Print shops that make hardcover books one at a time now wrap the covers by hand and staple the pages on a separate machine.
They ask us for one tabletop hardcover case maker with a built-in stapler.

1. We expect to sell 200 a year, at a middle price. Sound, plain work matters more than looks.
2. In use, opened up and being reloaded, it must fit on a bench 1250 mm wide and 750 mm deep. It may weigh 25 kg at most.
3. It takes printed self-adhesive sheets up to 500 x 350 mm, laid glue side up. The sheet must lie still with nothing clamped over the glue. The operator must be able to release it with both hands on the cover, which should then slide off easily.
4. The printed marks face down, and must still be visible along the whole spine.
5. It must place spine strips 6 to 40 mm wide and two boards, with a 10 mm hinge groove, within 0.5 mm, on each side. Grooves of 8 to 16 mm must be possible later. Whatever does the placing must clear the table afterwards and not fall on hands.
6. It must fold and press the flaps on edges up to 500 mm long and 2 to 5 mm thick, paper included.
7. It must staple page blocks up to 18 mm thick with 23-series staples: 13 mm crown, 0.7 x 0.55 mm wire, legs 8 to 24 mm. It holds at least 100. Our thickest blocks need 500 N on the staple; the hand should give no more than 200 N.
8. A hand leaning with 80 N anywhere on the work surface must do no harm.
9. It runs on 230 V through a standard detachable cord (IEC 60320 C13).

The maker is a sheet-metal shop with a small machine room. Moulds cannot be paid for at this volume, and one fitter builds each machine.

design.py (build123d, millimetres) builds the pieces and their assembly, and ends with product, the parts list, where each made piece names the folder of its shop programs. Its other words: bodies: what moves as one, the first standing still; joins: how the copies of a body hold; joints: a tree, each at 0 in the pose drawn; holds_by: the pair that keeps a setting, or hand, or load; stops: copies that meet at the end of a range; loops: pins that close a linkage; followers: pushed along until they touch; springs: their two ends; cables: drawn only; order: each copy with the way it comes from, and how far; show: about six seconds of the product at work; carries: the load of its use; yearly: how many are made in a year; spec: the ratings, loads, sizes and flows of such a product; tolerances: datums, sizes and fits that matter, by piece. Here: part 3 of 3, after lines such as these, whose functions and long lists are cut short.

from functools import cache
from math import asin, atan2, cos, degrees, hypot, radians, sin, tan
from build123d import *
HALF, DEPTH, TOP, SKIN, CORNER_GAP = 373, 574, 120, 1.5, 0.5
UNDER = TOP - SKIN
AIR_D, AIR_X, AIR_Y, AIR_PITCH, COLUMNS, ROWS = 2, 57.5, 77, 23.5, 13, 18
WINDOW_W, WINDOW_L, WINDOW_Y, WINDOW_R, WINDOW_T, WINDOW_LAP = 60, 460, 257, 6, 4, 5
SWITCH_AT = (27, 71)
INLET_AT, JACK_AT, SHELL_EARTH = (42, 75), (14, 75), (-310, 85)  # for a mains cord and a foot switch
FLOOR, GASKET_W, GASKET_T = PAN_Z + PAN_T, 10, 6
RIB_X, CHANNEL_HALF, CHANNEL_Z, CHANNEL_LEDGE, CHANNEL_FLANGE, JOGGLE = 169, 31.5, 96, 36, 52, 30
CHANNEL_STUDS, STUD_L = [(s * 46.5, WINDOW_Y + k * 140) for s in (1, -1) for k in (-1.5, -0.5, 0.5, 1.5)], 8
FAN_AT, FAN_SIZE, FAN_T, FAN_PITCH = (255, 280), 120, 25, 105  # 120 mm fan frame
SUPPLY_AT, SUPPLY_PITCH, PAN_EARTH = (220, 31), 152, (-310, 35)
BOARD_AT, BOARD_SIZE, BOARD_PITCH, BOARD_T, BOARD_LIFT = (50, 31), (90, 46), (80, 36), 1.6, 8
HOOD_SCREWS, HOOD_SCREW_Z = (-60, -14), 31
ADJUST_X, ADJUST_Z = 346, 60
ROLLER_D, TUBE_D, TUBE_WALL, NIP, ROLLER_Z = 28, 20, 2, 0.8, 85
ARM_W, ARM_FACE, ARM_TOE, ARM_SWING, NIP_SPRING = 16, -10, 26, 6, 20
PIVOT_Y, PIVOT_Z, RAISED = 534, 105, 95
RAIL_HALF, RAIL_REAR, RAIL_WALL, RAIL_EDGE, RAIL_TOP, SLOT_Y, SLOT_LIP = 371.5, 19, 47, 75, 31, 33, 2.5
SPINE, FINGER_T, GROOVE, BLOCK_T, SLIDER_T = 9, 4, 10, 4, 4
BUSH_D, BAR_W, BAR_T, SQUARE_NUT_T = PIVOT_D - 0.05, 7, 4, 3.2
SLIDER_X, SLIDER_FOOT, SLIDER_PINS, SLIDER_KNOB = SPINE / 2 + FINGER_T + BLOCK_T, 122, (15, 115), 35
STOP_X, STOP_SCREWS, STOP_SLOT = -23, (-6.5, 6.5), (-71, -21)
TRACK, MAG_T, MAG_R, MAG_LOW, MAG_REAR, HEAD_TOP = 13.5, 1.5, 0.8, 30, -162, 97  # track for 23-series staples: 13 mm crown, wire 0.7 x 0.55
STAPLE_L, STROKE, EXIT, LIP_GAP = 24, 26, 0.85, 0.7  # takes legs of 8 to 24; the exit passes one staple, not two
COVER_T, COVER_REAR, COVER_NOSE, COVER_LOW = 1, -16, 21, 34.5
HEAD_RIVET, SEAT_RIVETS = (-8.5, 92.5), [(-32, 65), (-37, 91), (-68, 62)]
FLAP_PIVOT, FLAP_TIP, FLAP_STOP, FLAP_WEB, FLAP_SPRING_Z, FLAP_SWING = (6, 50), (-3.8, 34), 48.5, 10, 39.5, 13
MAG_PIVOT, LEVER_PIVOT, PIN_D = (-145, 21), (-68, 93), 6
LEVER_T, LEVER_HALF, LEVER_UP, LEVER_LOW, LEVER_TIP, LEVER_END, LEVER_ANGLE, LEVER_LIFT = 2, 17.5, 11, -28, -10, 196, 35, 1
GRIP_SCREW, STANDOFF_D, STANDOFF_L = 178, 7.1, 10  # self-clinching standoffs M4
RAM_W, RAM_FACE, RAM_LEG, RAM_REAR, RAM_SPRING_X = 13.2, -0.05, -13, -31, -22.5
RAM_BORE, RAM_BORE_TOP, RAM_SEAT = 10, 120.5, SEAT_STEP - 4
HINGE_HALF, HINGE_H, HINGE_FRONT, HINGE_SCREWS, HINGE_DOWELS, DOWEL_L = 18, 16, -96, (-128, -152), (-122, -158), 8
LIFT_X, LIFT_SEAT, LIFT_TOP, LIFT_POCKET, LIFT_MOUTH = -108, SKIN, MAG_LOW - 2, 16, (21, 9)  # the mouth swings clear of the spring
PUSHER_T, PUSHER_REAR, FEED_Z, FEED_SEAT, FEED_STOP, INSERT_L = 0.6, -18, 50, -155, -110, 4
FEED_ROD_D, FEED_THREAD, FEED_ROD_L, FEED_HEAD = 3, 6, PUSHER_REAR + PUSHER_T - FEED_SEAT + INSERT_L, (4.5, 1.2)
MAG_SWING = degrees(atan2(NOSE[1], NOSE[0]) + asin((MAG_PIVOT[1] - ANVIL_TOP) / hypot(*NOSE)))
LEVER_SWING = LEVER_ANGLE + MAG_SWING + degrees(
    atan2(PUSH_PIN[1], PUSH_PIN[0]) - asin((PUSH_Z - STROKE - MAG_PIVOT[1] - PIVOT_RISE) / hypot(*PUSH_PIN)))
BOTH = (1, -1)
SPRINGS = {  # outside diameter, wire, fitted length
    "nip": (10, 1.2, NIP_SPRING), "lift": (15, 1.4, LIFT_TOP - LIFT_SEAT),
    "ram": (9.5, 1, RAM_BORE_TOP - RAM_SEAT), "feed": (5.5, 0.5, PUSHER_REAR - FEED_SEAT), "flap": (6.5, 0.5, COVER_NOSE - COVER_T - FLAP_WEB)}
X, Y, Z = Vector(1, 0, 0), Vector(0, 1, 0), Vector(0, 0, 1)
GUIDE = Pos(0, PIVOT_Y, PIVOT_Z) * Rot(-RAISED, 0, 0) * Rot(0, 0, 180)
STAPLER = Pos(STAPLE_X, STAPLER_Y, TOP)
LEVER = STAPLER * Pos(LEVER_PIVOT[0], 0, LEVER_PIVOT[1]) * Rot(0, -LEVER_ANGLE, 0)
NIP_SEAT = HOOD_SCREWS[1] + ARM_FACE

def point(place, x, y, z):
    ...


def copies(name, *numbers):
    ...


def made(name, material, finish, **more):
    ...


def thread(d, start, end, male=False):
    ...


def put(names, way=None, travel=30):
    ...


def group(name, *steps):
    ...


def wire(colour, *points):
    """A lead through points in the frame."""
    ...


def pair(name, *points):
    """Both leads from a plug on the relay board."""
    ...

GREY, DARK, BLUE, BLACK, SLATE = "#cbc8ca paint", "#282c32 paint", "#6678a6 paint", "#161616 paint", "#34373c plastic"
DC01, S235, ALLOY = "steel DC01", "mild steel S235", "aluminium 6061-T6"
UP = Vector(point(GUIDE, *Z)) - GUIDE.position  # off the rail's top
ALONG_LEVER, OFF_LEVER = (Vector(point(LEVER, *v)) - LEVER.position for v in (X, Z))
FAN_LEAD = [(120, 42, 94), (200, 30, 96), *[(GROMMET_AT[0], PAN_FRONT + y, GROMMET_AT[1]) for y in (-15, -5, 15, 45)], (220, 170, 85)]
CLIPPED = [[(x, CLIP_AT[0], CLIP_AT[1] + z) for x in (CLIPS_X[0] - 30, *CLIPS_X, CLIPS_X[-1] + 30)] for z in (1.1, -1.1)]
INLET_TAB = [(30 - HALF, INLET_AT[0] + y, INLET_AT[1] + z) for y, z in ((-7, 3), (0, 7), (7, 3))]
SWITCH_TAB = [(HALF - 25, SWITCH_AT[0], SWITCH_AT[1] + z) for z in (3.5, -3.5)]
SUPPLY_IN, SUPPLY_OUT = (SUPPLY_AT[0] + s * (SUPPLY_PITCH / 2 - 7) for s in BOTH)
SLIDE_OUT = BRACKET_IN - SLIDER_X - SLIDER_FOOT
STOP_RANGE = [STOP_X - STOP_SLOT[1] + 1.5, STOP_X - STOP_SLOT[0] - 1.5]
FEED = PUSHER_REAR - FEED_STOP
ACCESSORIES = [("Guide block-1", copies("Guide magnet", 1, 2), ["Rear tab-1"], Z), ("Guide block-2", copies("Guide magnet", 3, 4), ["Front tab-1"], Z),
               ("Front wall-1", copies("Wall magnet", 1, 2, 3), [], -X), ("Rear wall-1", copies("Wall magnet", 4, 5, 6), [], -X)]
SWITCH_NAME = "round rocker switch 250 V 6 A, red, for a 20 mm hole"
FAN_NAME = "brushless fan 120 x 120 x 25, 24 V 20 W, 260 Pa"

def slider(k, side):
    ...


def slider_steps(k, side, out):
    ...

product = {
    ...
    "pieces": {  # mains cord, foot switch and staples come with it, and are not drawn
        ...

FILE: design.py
        **made("Feed rod", "cold-heading steel C10C", "zinc steel", threads=[thread(FEED_ROD_D, [0, 0, 0], [0, 0, FEED_THREAD], True)]),
        **made("Feed gate", "PA12", SLATE), **made("Push pin", "alloy steel 42CrMo4", "blackened steel"),
        **made("Stapler pin", "stainless steel 303", "stainless steel"), **made("Grip", "PA12", "#18181a plastic"),
        **made("Near shell", "PA12", "#18181a plastic"), **made("Far shell", "PA12", "#18181a plastic"),
        **{k: v for name in SPRINGS for k, v in made(f"{name.title()} spring", "spring steel", "steel").items()},

        **{name: {"bought": size, **({"finish": "zinc steel"} if name.endswith("screw") else {})} for size, names in {
            "ISO7045 M4x8": ["Supply screw", "Shell screw", "Shell top screw"], "ISO7045 M4x12": ["Post screw", "Leg screw", "Pan screw"],
            "ISO7045 M4x6": ["Tray screw"], "ISO7045 M4x16": ["Grip screw"], "ISO7045 M3x25": ["Nose screw"], "DIN466 M3": ["Nose nut"],
            "ISO7380 M4x8": ["Housing screw", "Bracket screw"], "ISO7380 M4x12": ["Finger screw"], "ISO7380 M3x6": ["Driver screw"],
            "ISO7380 M3x8": ["Board screw", "Stop screw", "Magazine screw"], "ISO10642 M3x6": ["Strip screw", "Anvil screw"], "ISO4762 M4x6": ["Side screw"],
            "ISO4762 M4x16": ["Pivot screw"], "ISO4762 M4x60": ["Fan screw"], "ISO4762 M5x60": ["Adjusting screw"], "ISO4762 M6x12": ["Fork screw"],
            "ISO10511 M4": ["Lock nut", "Channel nut"], "ISO7040 M6": ["Fork nut"], "ISO4035 M8x1": ["Socket nut"], f"INSERT M3x{INSERT_L}": ["Gate insert"],
            f"STANDOFF M4x{STANDOFF_L}": ["Cheek standoff", "Lever standoff"], "ISO7089 M4": ["Channel washer", "Pan washer", "Side washer"],
            "CLINCH M4": ["Clinch nut"], "CLINCH M5": ["Adjusting nut"], f"STANDOFF M3x{BOARD_LIFT}": ["Standoff"], "STUD M4x10": ["Earth stud"],
            "ISO7089 M5": ["Spring washer"],  # flat, the nip spring's seat
            "DIN6799 5": ["Clip"], "DIN6799 6": ["Push clip"], "FOOT 20x3": ["Foot"], "JACK 5.5x2.1": ["Pedal socket"],
            "ISO2338 4x10": ["Slider pin"], f"ISO2338 3x{DOWEL_L}": ["Hinge dowel"], "ISO2338 5x10": ["Stop pin"],
            "RIVET 3x18.7": ["Flap rivet"], "RIVET 3x16.5": ["Head rivet", "Seat rivet"],
            "MAGNET 15x3": ["Guide magnet"], "MAGNET 20x5": ["Wall magnet"], "MAGNET 6x3": ["Spacer magnet"]}.items() for name in names},
        "Weld stud": {"bought": f"capacitor-discharge weld stud M4x{STUD_L}, without flange", "material": S235, "finish": "copper",
                      "threads": [thread(4, [0, 0, 0], [0, 0, STUD_L], True)]},
        "Friction washer": {"bought": "laminate friction washer 16 x 8.4 x 0.8", "material": "phenolic laminate", "finish": "#5a3a28 plastic"},
        "Disc spring": {"bought": "disc spring DIN 2093 12 x 4.2 x 0.6", "material": "spring steel", "finish": "blackened steel"},

        "Thumb screw": {"bought": "knurled thumb screw DIN 653 M4x12", "material": "steel", "finish": "zinc steel", "threads": [thread(4, [0, 0, 0], [0, 0, -12], True)]},
        "Square nut": {"bought": "square nut M4, 7 x 7 x 3.2", "material": "steel", "finish": "zinc steel", "threads": [thread(4, [0, 0, 0], [0, 0, SQUARE_NUT_T])]},
        "Window tape": {"bought": "double-sided foam tape 5 x 0.5", "material": "foam", "finish": "white plastic", "grams": 2},
        "Gasket": {"bought": "self-adhesive foam sealing strip 10 x 6", "material": "foam", "finish": "black rubber", "grams": 20},
        "Grommet": {"bought": "rubber grommet for a 10 mm hole", "material": "rubber", "finish": "black rubber"},
        "Cable clip": {"bought": "self-adhesive cable clip for 5.5 mm", "material": "PA6", "finish": "white plastic"},
        "LED strip": {"bought": "self-adhesive white LED strip 24 V 5 W, 450 mm", "finish": "white plastic", "material": "PET", "grams": 10},
        "Suction fan": {"bought": FAN_NAME, "material": "PBT-GF30", "finish": "black plastic", "grams": 220},
        "Blow fan": {"bought": FAN_NAME, "material": "PBT-GF30", "finish": "black plastic", "grams": 220},
        "Power supply": {"bought": "enclosed power supply in an insulating case, with leads, 100-240 V to 24 V 60 W", "material": "PC", "finish": "white plastic", "grams": 400},
        "Switch": {"bought": SWITCH_NAME, "material": "PA6", "finish": "black plastic", "grams": 5},
        "Switch rocker": {"bought": SWITCH_NAME, "material": "PC", "finish": "#b5261c plastic", "grams": 1},
        "Mains inlet": {"bought": "snap-in IEC 60320 C14 inlet, 3-pole with earth pin, 250 V, with T2A fuse", "material": "PA6", "finish": "black plastic", "grams": 15},
        "Earth terminal": {"bought": "crimp ring terminal M4", "material": "copper", "finish": "tin"},
    },
    "bodies": {  # thumb, stop and adjusting screws are turned in use, and feed gate and nose come off; all stand as set
        "frame": ["Table shell-1"],
        "rail": ["Rail-1", "Rail strip-1", "Left bracket-1", "Right bracket-1", *copies("Strip screw", 1, 2),
                 *copies("Bracket screw", 1, 2, 3, 4), *copies("Square nut", 1, 2, 3, 4)],
        "left slider": slider(1, "Left"), "right slider": slider(2, "Right"),
        "right arm": ["Roller arm-1"], "left arm": ["Roller arm-2"], "roller": ["Roller tube-1", "Roller cover-1"], "rocker": ["Switch rocker-1"],
        "paper stop": ["Paper stop-1", "Stop plate-1", *copies("Stop screw", 1, 2)],
        "lever": ["Lever-1", "Push pin-1", *copies("Push clip", 1, 2), "Lever standoff-1", "Grip-1", "Grip screw-1"],
        "magazine": ["Magazine-1", "Core rail-1", "Hinge block-1", "Spring seat-1", "Head rivet-1", "Feed rod-1", "Feed gate-1", "Gate insert-1",
                     "Stapler head-1", "Nose plate-1", "Nose cover-1", "Flap rivet-1", "Nose screw-1", "Nose nut-1",
                     *copies("Magazine screw", 1, 2), *copies("Hinge dowel", 1, 2), *copies("Seat rivet", 1, 2, 3)],
        "ram": ["Ram-1", "Driver-1", "Driver screw-1"], "flap": ["Guide flap-1"], "pusher": ["Pusher-1"]},
    # The pan's seams get mastic; the feed rod, the finger screws and the stapler's fixed screws get thread lock; neither is listed
    "joins": [
        *[[c, "Air pan-1", "weld"] for c in ("Bulkhead-1", "Rib-1", "Rib-2", "Cradle-1", *copies("Leg plate", 1, 2, 3, 4))],  # spot welds, TIG at the ribs' ends
        ["Cradle-1", "Rib-2", "weld"], ["Nose plate-1", "Stapler head-1", "weld"], ["Core rail-1", "Magazine-1", "weld"],  # spot welds
        *[["Table shell-1", c, "weld"] for c in copies("Weld stud", *range(1, 13))],  # stud welds, which don't mark the top
        *[["Nose cover-1", c, "weld"] for c in ("Stapler head-1", "Nose plate-1")], *[[c, "Stapler base-1", "weld"] for c in copies("Pivot cheek", 1, 2)],  # TIG
        *[[c, "Bulkhead-1", "weld"] for c in copies("Rib", 1, 2)],  # TIG
        *[[c, "Folder housing-1", "weld"] for c in copies("Housing end", 1, 2)],  # TIG, dressed flush
        *[[c, "Air pan-1", "press"] for c in copies("Clinch nut", 10, 11) + copies("Standoff", 1, 2, 3, 4) + ["Earth stud-1"]],
        *[[c, "Folder tray-1", "press"] for c in copies("Clinch nut", 12, 13)],
        *[[c, "Table shell-1", "press"] for c in (*copies("Clinch nut", *range(1, 10)), "Adjusting nut-1", "Adjusting nut-2", "Earth stud-2")],
        *[[f"Slider pin-{k}", f"{side} slider-1", "press"] for k, side in ((1, "Left"), (2, "Left"), (3, "Right"), (4, "Right"))],
        *[[c, "Stapler base-1", "press"] for c in copies("Clinch nut", 14, 15, 16, 17)],
        *[[f"{c}-{k}", f"Pivot cheek-{k}", "press"] for k in (1, 2) for c in ("Cheek standoff", "Stop pin")],
        ["Lever standoff-1", "Lever-1", "press"], ["Gate insert-1", "Feed gate-1", "press"],
        *[[c, piece, "press"] for c in copies("Hinge dowel", 1, 2) for piece in ("Hinge block-1", "Magazine-1")],
        *[[c, "Table shell-1", "glue"] for c in ("Window tape-1", "Ledge-1", "Gasket-1", *copies("Cable clip", 1, 2, 3))],
        ["Light window-1", "Window tape-1", "glue"], ["LED strip-1", "Light channel-1", "glue"], ["Roller cover-1", "Roller tube-1", "glue"], ["Rail strip-1", "Rail-1", "glue"],
        ["Rear tab-1", "Guide block-1", "glue"], ["Front tab-1", "Guide block-2", "glue"],
        *[[f"Foot-{k}", f"Leg-{k}", "glue"] for k in (1, 2, 3, 4)],
        *[join for name, magnets, _, _ in ACCESSORIES for m in magnets for join in ([m, name, "glue"], [m, "Table shell-1", "magnet"])],
        *[[f"Spacer magnet-{k}", f"{c}-{k}", how] for k in (1, 2) for c, how in (("Groove spacer", "glue"), ("Spine finger", "magnet"))],
        ["Switch-1", "Table shell-1", "snap"], ["Mains inlet-1", "Table shell-1", "snap"], ["Grommet-1", "Bulkhead-1", "snap"],
        ["Feed gate-1", "Magazine-1", "snap"]],
    "joints": [
        {"name": "rail", "type": "hinge", "on": "frame", "moves": "rail", "at": [0, PIVOT_Y, PIVOT_Z], "axis": [1, 0, 0], "range": [0, RAISED],
         "holds_by": ["Friction washer-1", "Left bracket-1"]},  # the disc springs give 1.5 N m of friction against 0.8 N m of weight
        *[{"name": f"{side} slider", "type": "slide", "on": "rail", "moves": f"{side} slider", "at": point(GUIDE, s * SLIDER_X, SLOT_Y, RAIL_TOP),
           "axis": [-s, 0, 0], "range": [-SPINE, SLIDE_OUT], "holds_by": [f"Slot bar-{k}", "Rail-1"]} for side, s, k in (("left", 1, 1), ("right", -1, 2))],
        *[{"name": side, "type": "hinge", "on": "frame", "moves": side, "at": [s * ADJUST_X, HOOD_SCREWS[1], HOOD_SCREW_Z], "axis": [1, 0, 0],
           "range": [0, ARM_SWING]} for side, s in (("right arm", 1), ("left arm", -1))],
        {"name": "roller", "type": "hinge", "on": "right arm", "moves": "roller", "at": [ADJUST_X, -NIP - ROLLER_D / 2, ROLLER_Z], "axis": [1, 0, 0]},
        {"name": "switch", "type": "hinge", "on": "frame", "moves": "rocker", "at": [HALF, *SWITCH_AT], "axis": [0, -1, 0], "range": [0, 20],
         "holds_by": ["Switch rocker-1", "Switch-1"]},
        {"name": "paper stop", "type": "slide", "on": "frame", "moves": "paper stop", "at": point(STAPLER, STOP_X, 0, 0), "axis": [-1, 0, 0],
         "range": STOP_RANGE, "holds_by": ["Stop plate-1", "Stapler base-1"]},
        {"name": "lever", "type": "hinge", "on": "frame", "moves": "lever", "at": point(LEVER, 0, 0, 0), "axis": [0, 1, 0], "range": [-LEVER_LIFT, LEVER_SWING]},
        {"name": "magazine", "type": "hinge", "on": "frame", "moves": "magazine", "at": point(STAPLER, MAG_PIVOT[0], 0, MAG_PIVOT[1]), "axis": [0, 1, 0], "range": [0, MAG_SWING]},
        {"name": "ram", "type": "slide", "on": "magazine", "moves": "ram", "at": point(STAPLER, HEAD_RIVET[0], 0, HEAD_TOP), "axis": [0, 0, -1], "range": [0, STROKE]},
        {"name": "flap", "type": "hinge", "on": "magazine", "moves": "flap", "at": point(STAPLER, FLAP_PIVOT[0], 0, FLAP_PIVOT[1]), "axis": [0, -1, 0], "range": [0, FLAP_SWING]},
        {"name": "pusher", "type": "slide", "on": "magazine", "moves": "pusher", "at": point(STAPLER, PUSHER_REAR, 0, FEED_Z), "axis": [-1, 0, 0], "range": [0, FEED]}],
    "stops": [
        {"joint": "rail", "at": 0, "between": ["Left bracket-1", "Table shell-1"]}, {"joint": "rail", "at": RAISED, "between": ["Rail-1", "Ledge-1"]},
        *[{"joint": f"{side.lower()} slider", "at": at, "between": between} for side in ("Left", "Right")
          for at, between in ((-SPINE, copies("Spine finger", 1, 2)), (SLIDE_OUT, [f"{side} slider-1", f"{side} bracket-1"]))],
        {"joint": "right arm", "at": 0, "between": ["Roller arm-1", "Table shell-1"]}, {"joint": "right arm", "at": ARM_SWING, "between": ["Roller arm-1", "Folder tray-1"]},
        *[{"joint": "paper stop", "at": at, "between": ["Stop screw-1", "Stapler base-1"]} for at in STOP_RANGE],
        {"joint": "lever", "at": -LEVER_LIFT, "between": ["Lever-1", "Stop pin-1"]},
        {"joint": "ram", "at": 0, "between": ["Ram-1", "Head rivet-1"]}, {"joint": "ram", "at": STROKE, "between": ["Ram-1", "Spring seat-1"]},
        # The lever ends on the ram, when the nose is on the anvil and the ram on its seat
        {"joint": "lever", "at": LEVER_SWING, "between": ["Push pin-1", "Ram-1"]},
        {"joint": "pusher", "at": 0, "between": ["Pusher-1", "Feed rod-1"]}, {"joint": "pusher", "at": FEED, "between": ["Pusher-1", "Feed gate-1"]}],
    "loops": [{"between": ["left arm", "roller"], "at": [-ADJUST_X, -NIP - ROLLER_D / 2, ROLLER_Z], "axis": [1, 0, 0]}],
    "followers": [{"joint": "magazine", "between": ["Ram-1", "Push pin-1"], "toward": -1}, {"joint": "ram", "between": ["Ram-1", "Push pin-1"], "toward": -1},
                  {"joint": "flap", "between": ["Guide flap-1", "Driver-1"], "toward": -1}],
    "springs": [
        *[{"copy": f"Nip spring-{k}", "from": [side, [s * ADJUST_X, NIP_SEAT, ADJUST_Z]], "to": ["frame", [s * ADJUST_X, NIP_SEAT - NIP_SPRING, ADJUST_Z]]}
          for k, s, side in ((1, 1, "right arm"), (2, -1, "left arm"))],
        {"copy": "Lift spring-1", "from": ["frame", point(STAPLER, LIFT_X, 0, LIFT_SEAT)], "to": ["magazine", point(STAPLER, LIFT_X, 0, LIFT_TOP)]},
        {"copy": "Ram spring-1", "from": ["magazine", point(STAPLER, RAM_SPRING_X, 0, RAM_SEAT)], "to": ["ram", point(STAPLER, RAM_SPRING_X, 0, RAM_BORE_TOP)]},
        {"copy": "Flap spring-1", "from": ["magazine", point(STAPLER, COVER_NOSE - COVER_T, 0, FLAP_SPRING_Z)], "to": ["flap", point(STAPLER, FLAP_WEB, 0, FLAP_SPRING_Z)]},
        {"copy": "Feed spring-1", "from": ["magazine", point(STAPLER, FEED_SEAT, 0, FEED_Z)], "to": ["pusher", point(STAPLER, PUSHER_REAR, 0, FEED_Z)]}],
    "cables": [  # the tabs of inlet and switch take insulated receptacles; the slack that lets the pan down is not drawn
        wire("brown", INLET_TAB[0], (-320, 32, 92), *CLIPPED[0], (320, 22, 88), SWITCH_TAB[0]),
        wire("brown", SWITCH_TAB[1], (320, 25, 68), (SUPPLY_IN, 25, 68)),
        wire("blue", INLET_TAB[2], (-315, 42, 88), *CLIPPED[1], (315, 30, 90), (310, 37, 72), (SUPPLY_IN, 37, 68)),
        wire("#a4c020", INLET_TAB[1], (-300, 42, 75), (PAN_EARTH[0] + 13, PAN_EARTH[1], FLOOR + 0.8)),  # both studs stand on bare metal
        wire("#a4c020", (PAN_EARTH[0] + 13, PAN_EARTH[1], FLOOR + 0.8), (-295, 18, 64), (SHELL_EARTH[0], SKIN + 0.8, SHELL_EARTH[1] - 13)),
        *pair("supply", (120, 31, 76), (SUPPLY_OUT, 31, 68)),
        *pair("suction", *FAN_LEAD, (FAN_AT[0] - 35, FAN_AT[1] - FAN_SIZE / 2, FLOOR + 5)),
        *pair("blow", *FAN_LEAD, (FAN_AT[0] - 35, FAN_AT[1] - FAN_SIZE / 2, FLOOR + 2 * FAN_T - 5)),
        *pair("light", (5, 16, 88), (0, 15, 100), (0, 22, 103), (0, WINDOW_Y - WINDOW_L / 2 + 6, CHANNEL_Z + 2.5)),
        *pair("pedal", (-30, JACK_AT[0], JACK_AT[1]), (-330, *JACK_AT), (13 - HALF, *JACK_AT))],
    "order": [
        put("Table shell-1"), put(copies("Weld stud", *range(1, 13)), -Z, 110), put(copies("Clinch nut", 1, 2, 3), -X, 10), put(copies("Clinch nut", 4, 5, 6), X, 10),
        put(copies("Clinch nut", 7, 8, 9) + copies("Adjusting nut", 1, 2), Y, 10), put("Earth stud-2", -Y), put("Window tape-1", -Z, 110), put("Light window-1", -Z, 110),
        group("light", put("Light channel-1"), put("LED strip-1", Z)), put("@light", -Z, 110),
        *[put(copies(name, *range(1, 9)), -Z, 110) for name in ("Channel washer", "Channel nut")], put(["Gasket-1", *copies("Pillar", 1, 2, 3, 4)], -Z, 110),
        put(copies("Cable clip", 1, 2, 3), Y, 8),
        put(["Switch-1", "Switch rocker-1"], X), put(["Mains inlet-1", "Pedal socket-1"], -X, 40), put("Socket nut-1", X, 20),
        put("Earth terminal-2", Y, 15), put("Lock nut-6", Y, 15),
        group("pan", put("Air pan-1"), put(copies("Leg plate", 1, 2, 3, 4), -Z), put(copies("Rib", 1, 2), Z, 80), put("Cradle-1", Z, 80), put("Bulkhead-1", -Y, 80),
              put(copies("Clinch nut", 10, 11) + copies("Standoff", 1, 2, 3, 4) + ["Earth stud-1"], -Z, 15), put("Post-1", Z, 80), put("Post screw-1", -Z),
              put(copies("Leg", 1, 2, 3, 4), -Z), *[{"put": copies("Leg screw", k, k + 2), "path": [[0, 0, 20], [-5 * s, 0, 0], [0, 0, 60]]} for k, s in zip((1, 2), BOTH)],
              put(copies("Foot", 1, 2, 3, 4), -Z), put("Grommet-1", -Y, 10),
              put(["Suction fan-1", "Power supply-1", "Relay board-1", "Earth terminal-1"], Z, 80), put("Blow fan-1", Z, 60),
              put(copies("Fan screw", 1, 2, 3, 4), -Z, 70),
              put(copies("Lock nut", 1, 2, 3, 4, 5) + copies("Supply screw", 1, 2) + copies("Board screw", 1, 2, 3, 4), Z, 70)),
        put("@pan", -Z, 110), put(copies("Pan washer", 1, 2, 3, 4), -Z), put(copies("Pan screw", 1, 2, 3, 4), -Z),
        put("Side washer-1", X), put("Side screw-1", X), put("Ledge-1", Z),
        group("guide", put("Rail-1"), put("Rail strip-1", -UP), put(copies("Strip screw", 1, 2), -UP), *slider_steps(1, "Left", -X), *slider_steps(2, "Right", X)),
        put("Friction washer-1", -X), put("Friction washer-2", X), put("@guide", Z, 60),
        put("Pivot bush-1", -X), put("Pivot bush-2", X), put("Pivot screw-1", -X), put("Pivot screw-2", X),
        put("Disc spring-1", X, 15), put("Disc spring-2", -X, 15), put("Lock nut-7", X, 15), put("Lock nut-8", -X, 15),
        group("tray", put("Folder tray-1"), put("Clinch nut-12", -X, 10), put("Clinch nut-13", X, 10)), put("@tray", -Y), put(copies("Tray screw", 1, 2, 3), -Y),
        group("roller", put("Roller tube-1"), put("Roller cover-1", X, 720), put("Roller arm-1", X), put("Roller arm-2", -X)),
        put("@roller", Z, 110), put(["Spacer tube-1", *copies("Arm sleeve", 1, 2)], -Y, 25), put("Arm rod-1", X, 750),
        put(copies("Nip spring", 1, 2), -Y, 60), put(copies("Spring washer", 1, 2), -Y, 40), put(copies("Adjusting screw", 1, 2), -Y, 60),
        group("housing", put("Folder housing-1"), put("Housing end-1", X), put("Housing end-2", -X)), put("@housing", -Y, 80),
        put(copies("Housing screw", 1, 2), X), put(copies("Housing screw", 3, 4), -X),
        group("stapler", put("Stapler base-1"), put(copies("Clinch nut", 14, 15), -Y, 10), put(copies("Clinch nut", 16, 17), Y, 10),
              *[step for k, way in ((1, -Y), (2, Y)) for step in (group(f"cheek {k}", put(f"Pivot cheek-{k}"), put(f"Cheek standoff-{k}", way)), put(f"@cheek {k}", Z))],
              put("Post-2", -Z, 70), put("Post screw-4", Z), put(["Magazine fork-1", "Anvil-1", "Paper stop-1"], Z, 100),
              put("Stop plate-1", -Z), put(["Fork screw-1", *copies("Anvil screw", 1, 2), *copies("Stop screw", 1, 2)], Z),
              put("Fork nut-1", -Z), put("Lift spring-1", Z, 100),
              group("magazine", put("Magazine-1"), put("Core rail-1", Z, 70),
                    put("Hinge block-1", -Z), put(copies("Magazine screw", 1, 2), Z), put(copies("Hinge dowel", 1, 2), Z, 40),
                    put("Spring seat-1", Z, 50), put(copies("Seat rivet", 1, 2, 3), -Y), put("Ram spring-1", Z, 60),
                    group("ram", put("Ram-1"), put("Driver-1", X), put("Driver screw-1", X)), put("@ram", Z, 70), put("Head rivet-1", -Y),
                    group("nose", put("Stapler head-1"), put("Nose plate-1", -X), put("Nose cover-1", X, 45),
                          put("Guide flap-1", -Z), put("Flap rivet-1", -Y), put("Flap spring-1", -Z)),
                    put("@nose", X), put("Nose screw-1", -Y), put("Nose nut-1", Y)),
              put("@magazine", Z, 100), put("Stapler pin-1", -Y, 50), put("Stop pin-1", Y), put("Stop pin-2", -Y),
              group("lever", put("Lever-1"), put("Lever standoff-1", OFF_LEVER), put("Push pin-1", -Y, 40), put(copies("Push clip", 1, 2), -OFF_LEVER),
                    put("Grip-1", ALONG_LEVER, 120), put("Grip screw-1", -OFF_LEVER)),
              put("@lever", Z, 80), put("Stapler pin-2", -Y, 50), put(copies("Clip", 1, 2), -X, 12),
              put("Near shell-1", -Y, 50), put("Far shell-1", Y, 50),
              put(["Shell top screw-1", *copies("Shell screw", 1, 2)], Y), put(["Shell top screw-2", *copies("Shell screw", 3, 4)], -Y),
              group("feed", put("Feed rod-1"), put("Pusher-1", -X, 170), put("Feed spring-1", -X, 170),
                    group("gate", put("Feed gate-1"), put("Gate insert-1", X, 45)), put("@gate", -X, 45)),
              put("@feed", -X, 190)),
        put("@stapler", Z, 90), put("Post screw-3", Z), put("Doubler-1", -Z), put("Post screw-2", -Z),
        *[step for name, magnets, tabs, way in ACCESSORIES for step in (
            group(name.lower(), put(name), put(magnets, -way), *[put(tab, Z) for tab in tabs]), put("@" + name.lower(), way))]],
    "show": [
        {"light": True, "seconds": 0.5}, {"move": {"left slider": 10, "right slider": 10}, "seconds": 0.6}, {"move": {"rail": RAISED}, "seconds": 1.1},
        {"move": {"rail": 0}, "seconds": 1}, {"move": {"right arm": ARM_SWING / 2, "roller": 180}, "seconds": 0.5},
        {"move": {"right arm": 0, "left slider": 0, "right slider": 0}, "seconds": 0.4},
        {"move": {"lever": LEVER_SWING}, "seconds": 1.3}, {"move": {"lever": 0}, "seconds": 1}],
    "carries": [{"on": ["Table shell-1"], "newtons": 150}, {"on": ["Light window-1"], "newtons": 100}],
    "tolerances": {"together": [["Hinge block", "Magazine"]]},  # the dowel holes are reamed through both, with the track set square to the hinge
    "spec": {
        "volts": 230, "watts": 30, "grams": 22400,
        "work": [{"drive": "lever", "by": "arm", "out": "ram", "travel": STROKE, "newtons": 600}],
        "loads": [{"joint": "lever", "newtons": 300}],
        "flows": [{"of": "air", "bar": 0.0018, "in": [AIR_X + 2.5 * AIR_PITCH, AIR_Y + 8.5 * AIR_PITCH, UNDER - 15], "out": [*FAN_AT, FLOOR + 2 * FAN_T + 9]}]},  # under the top, and at the fans' mouth
}
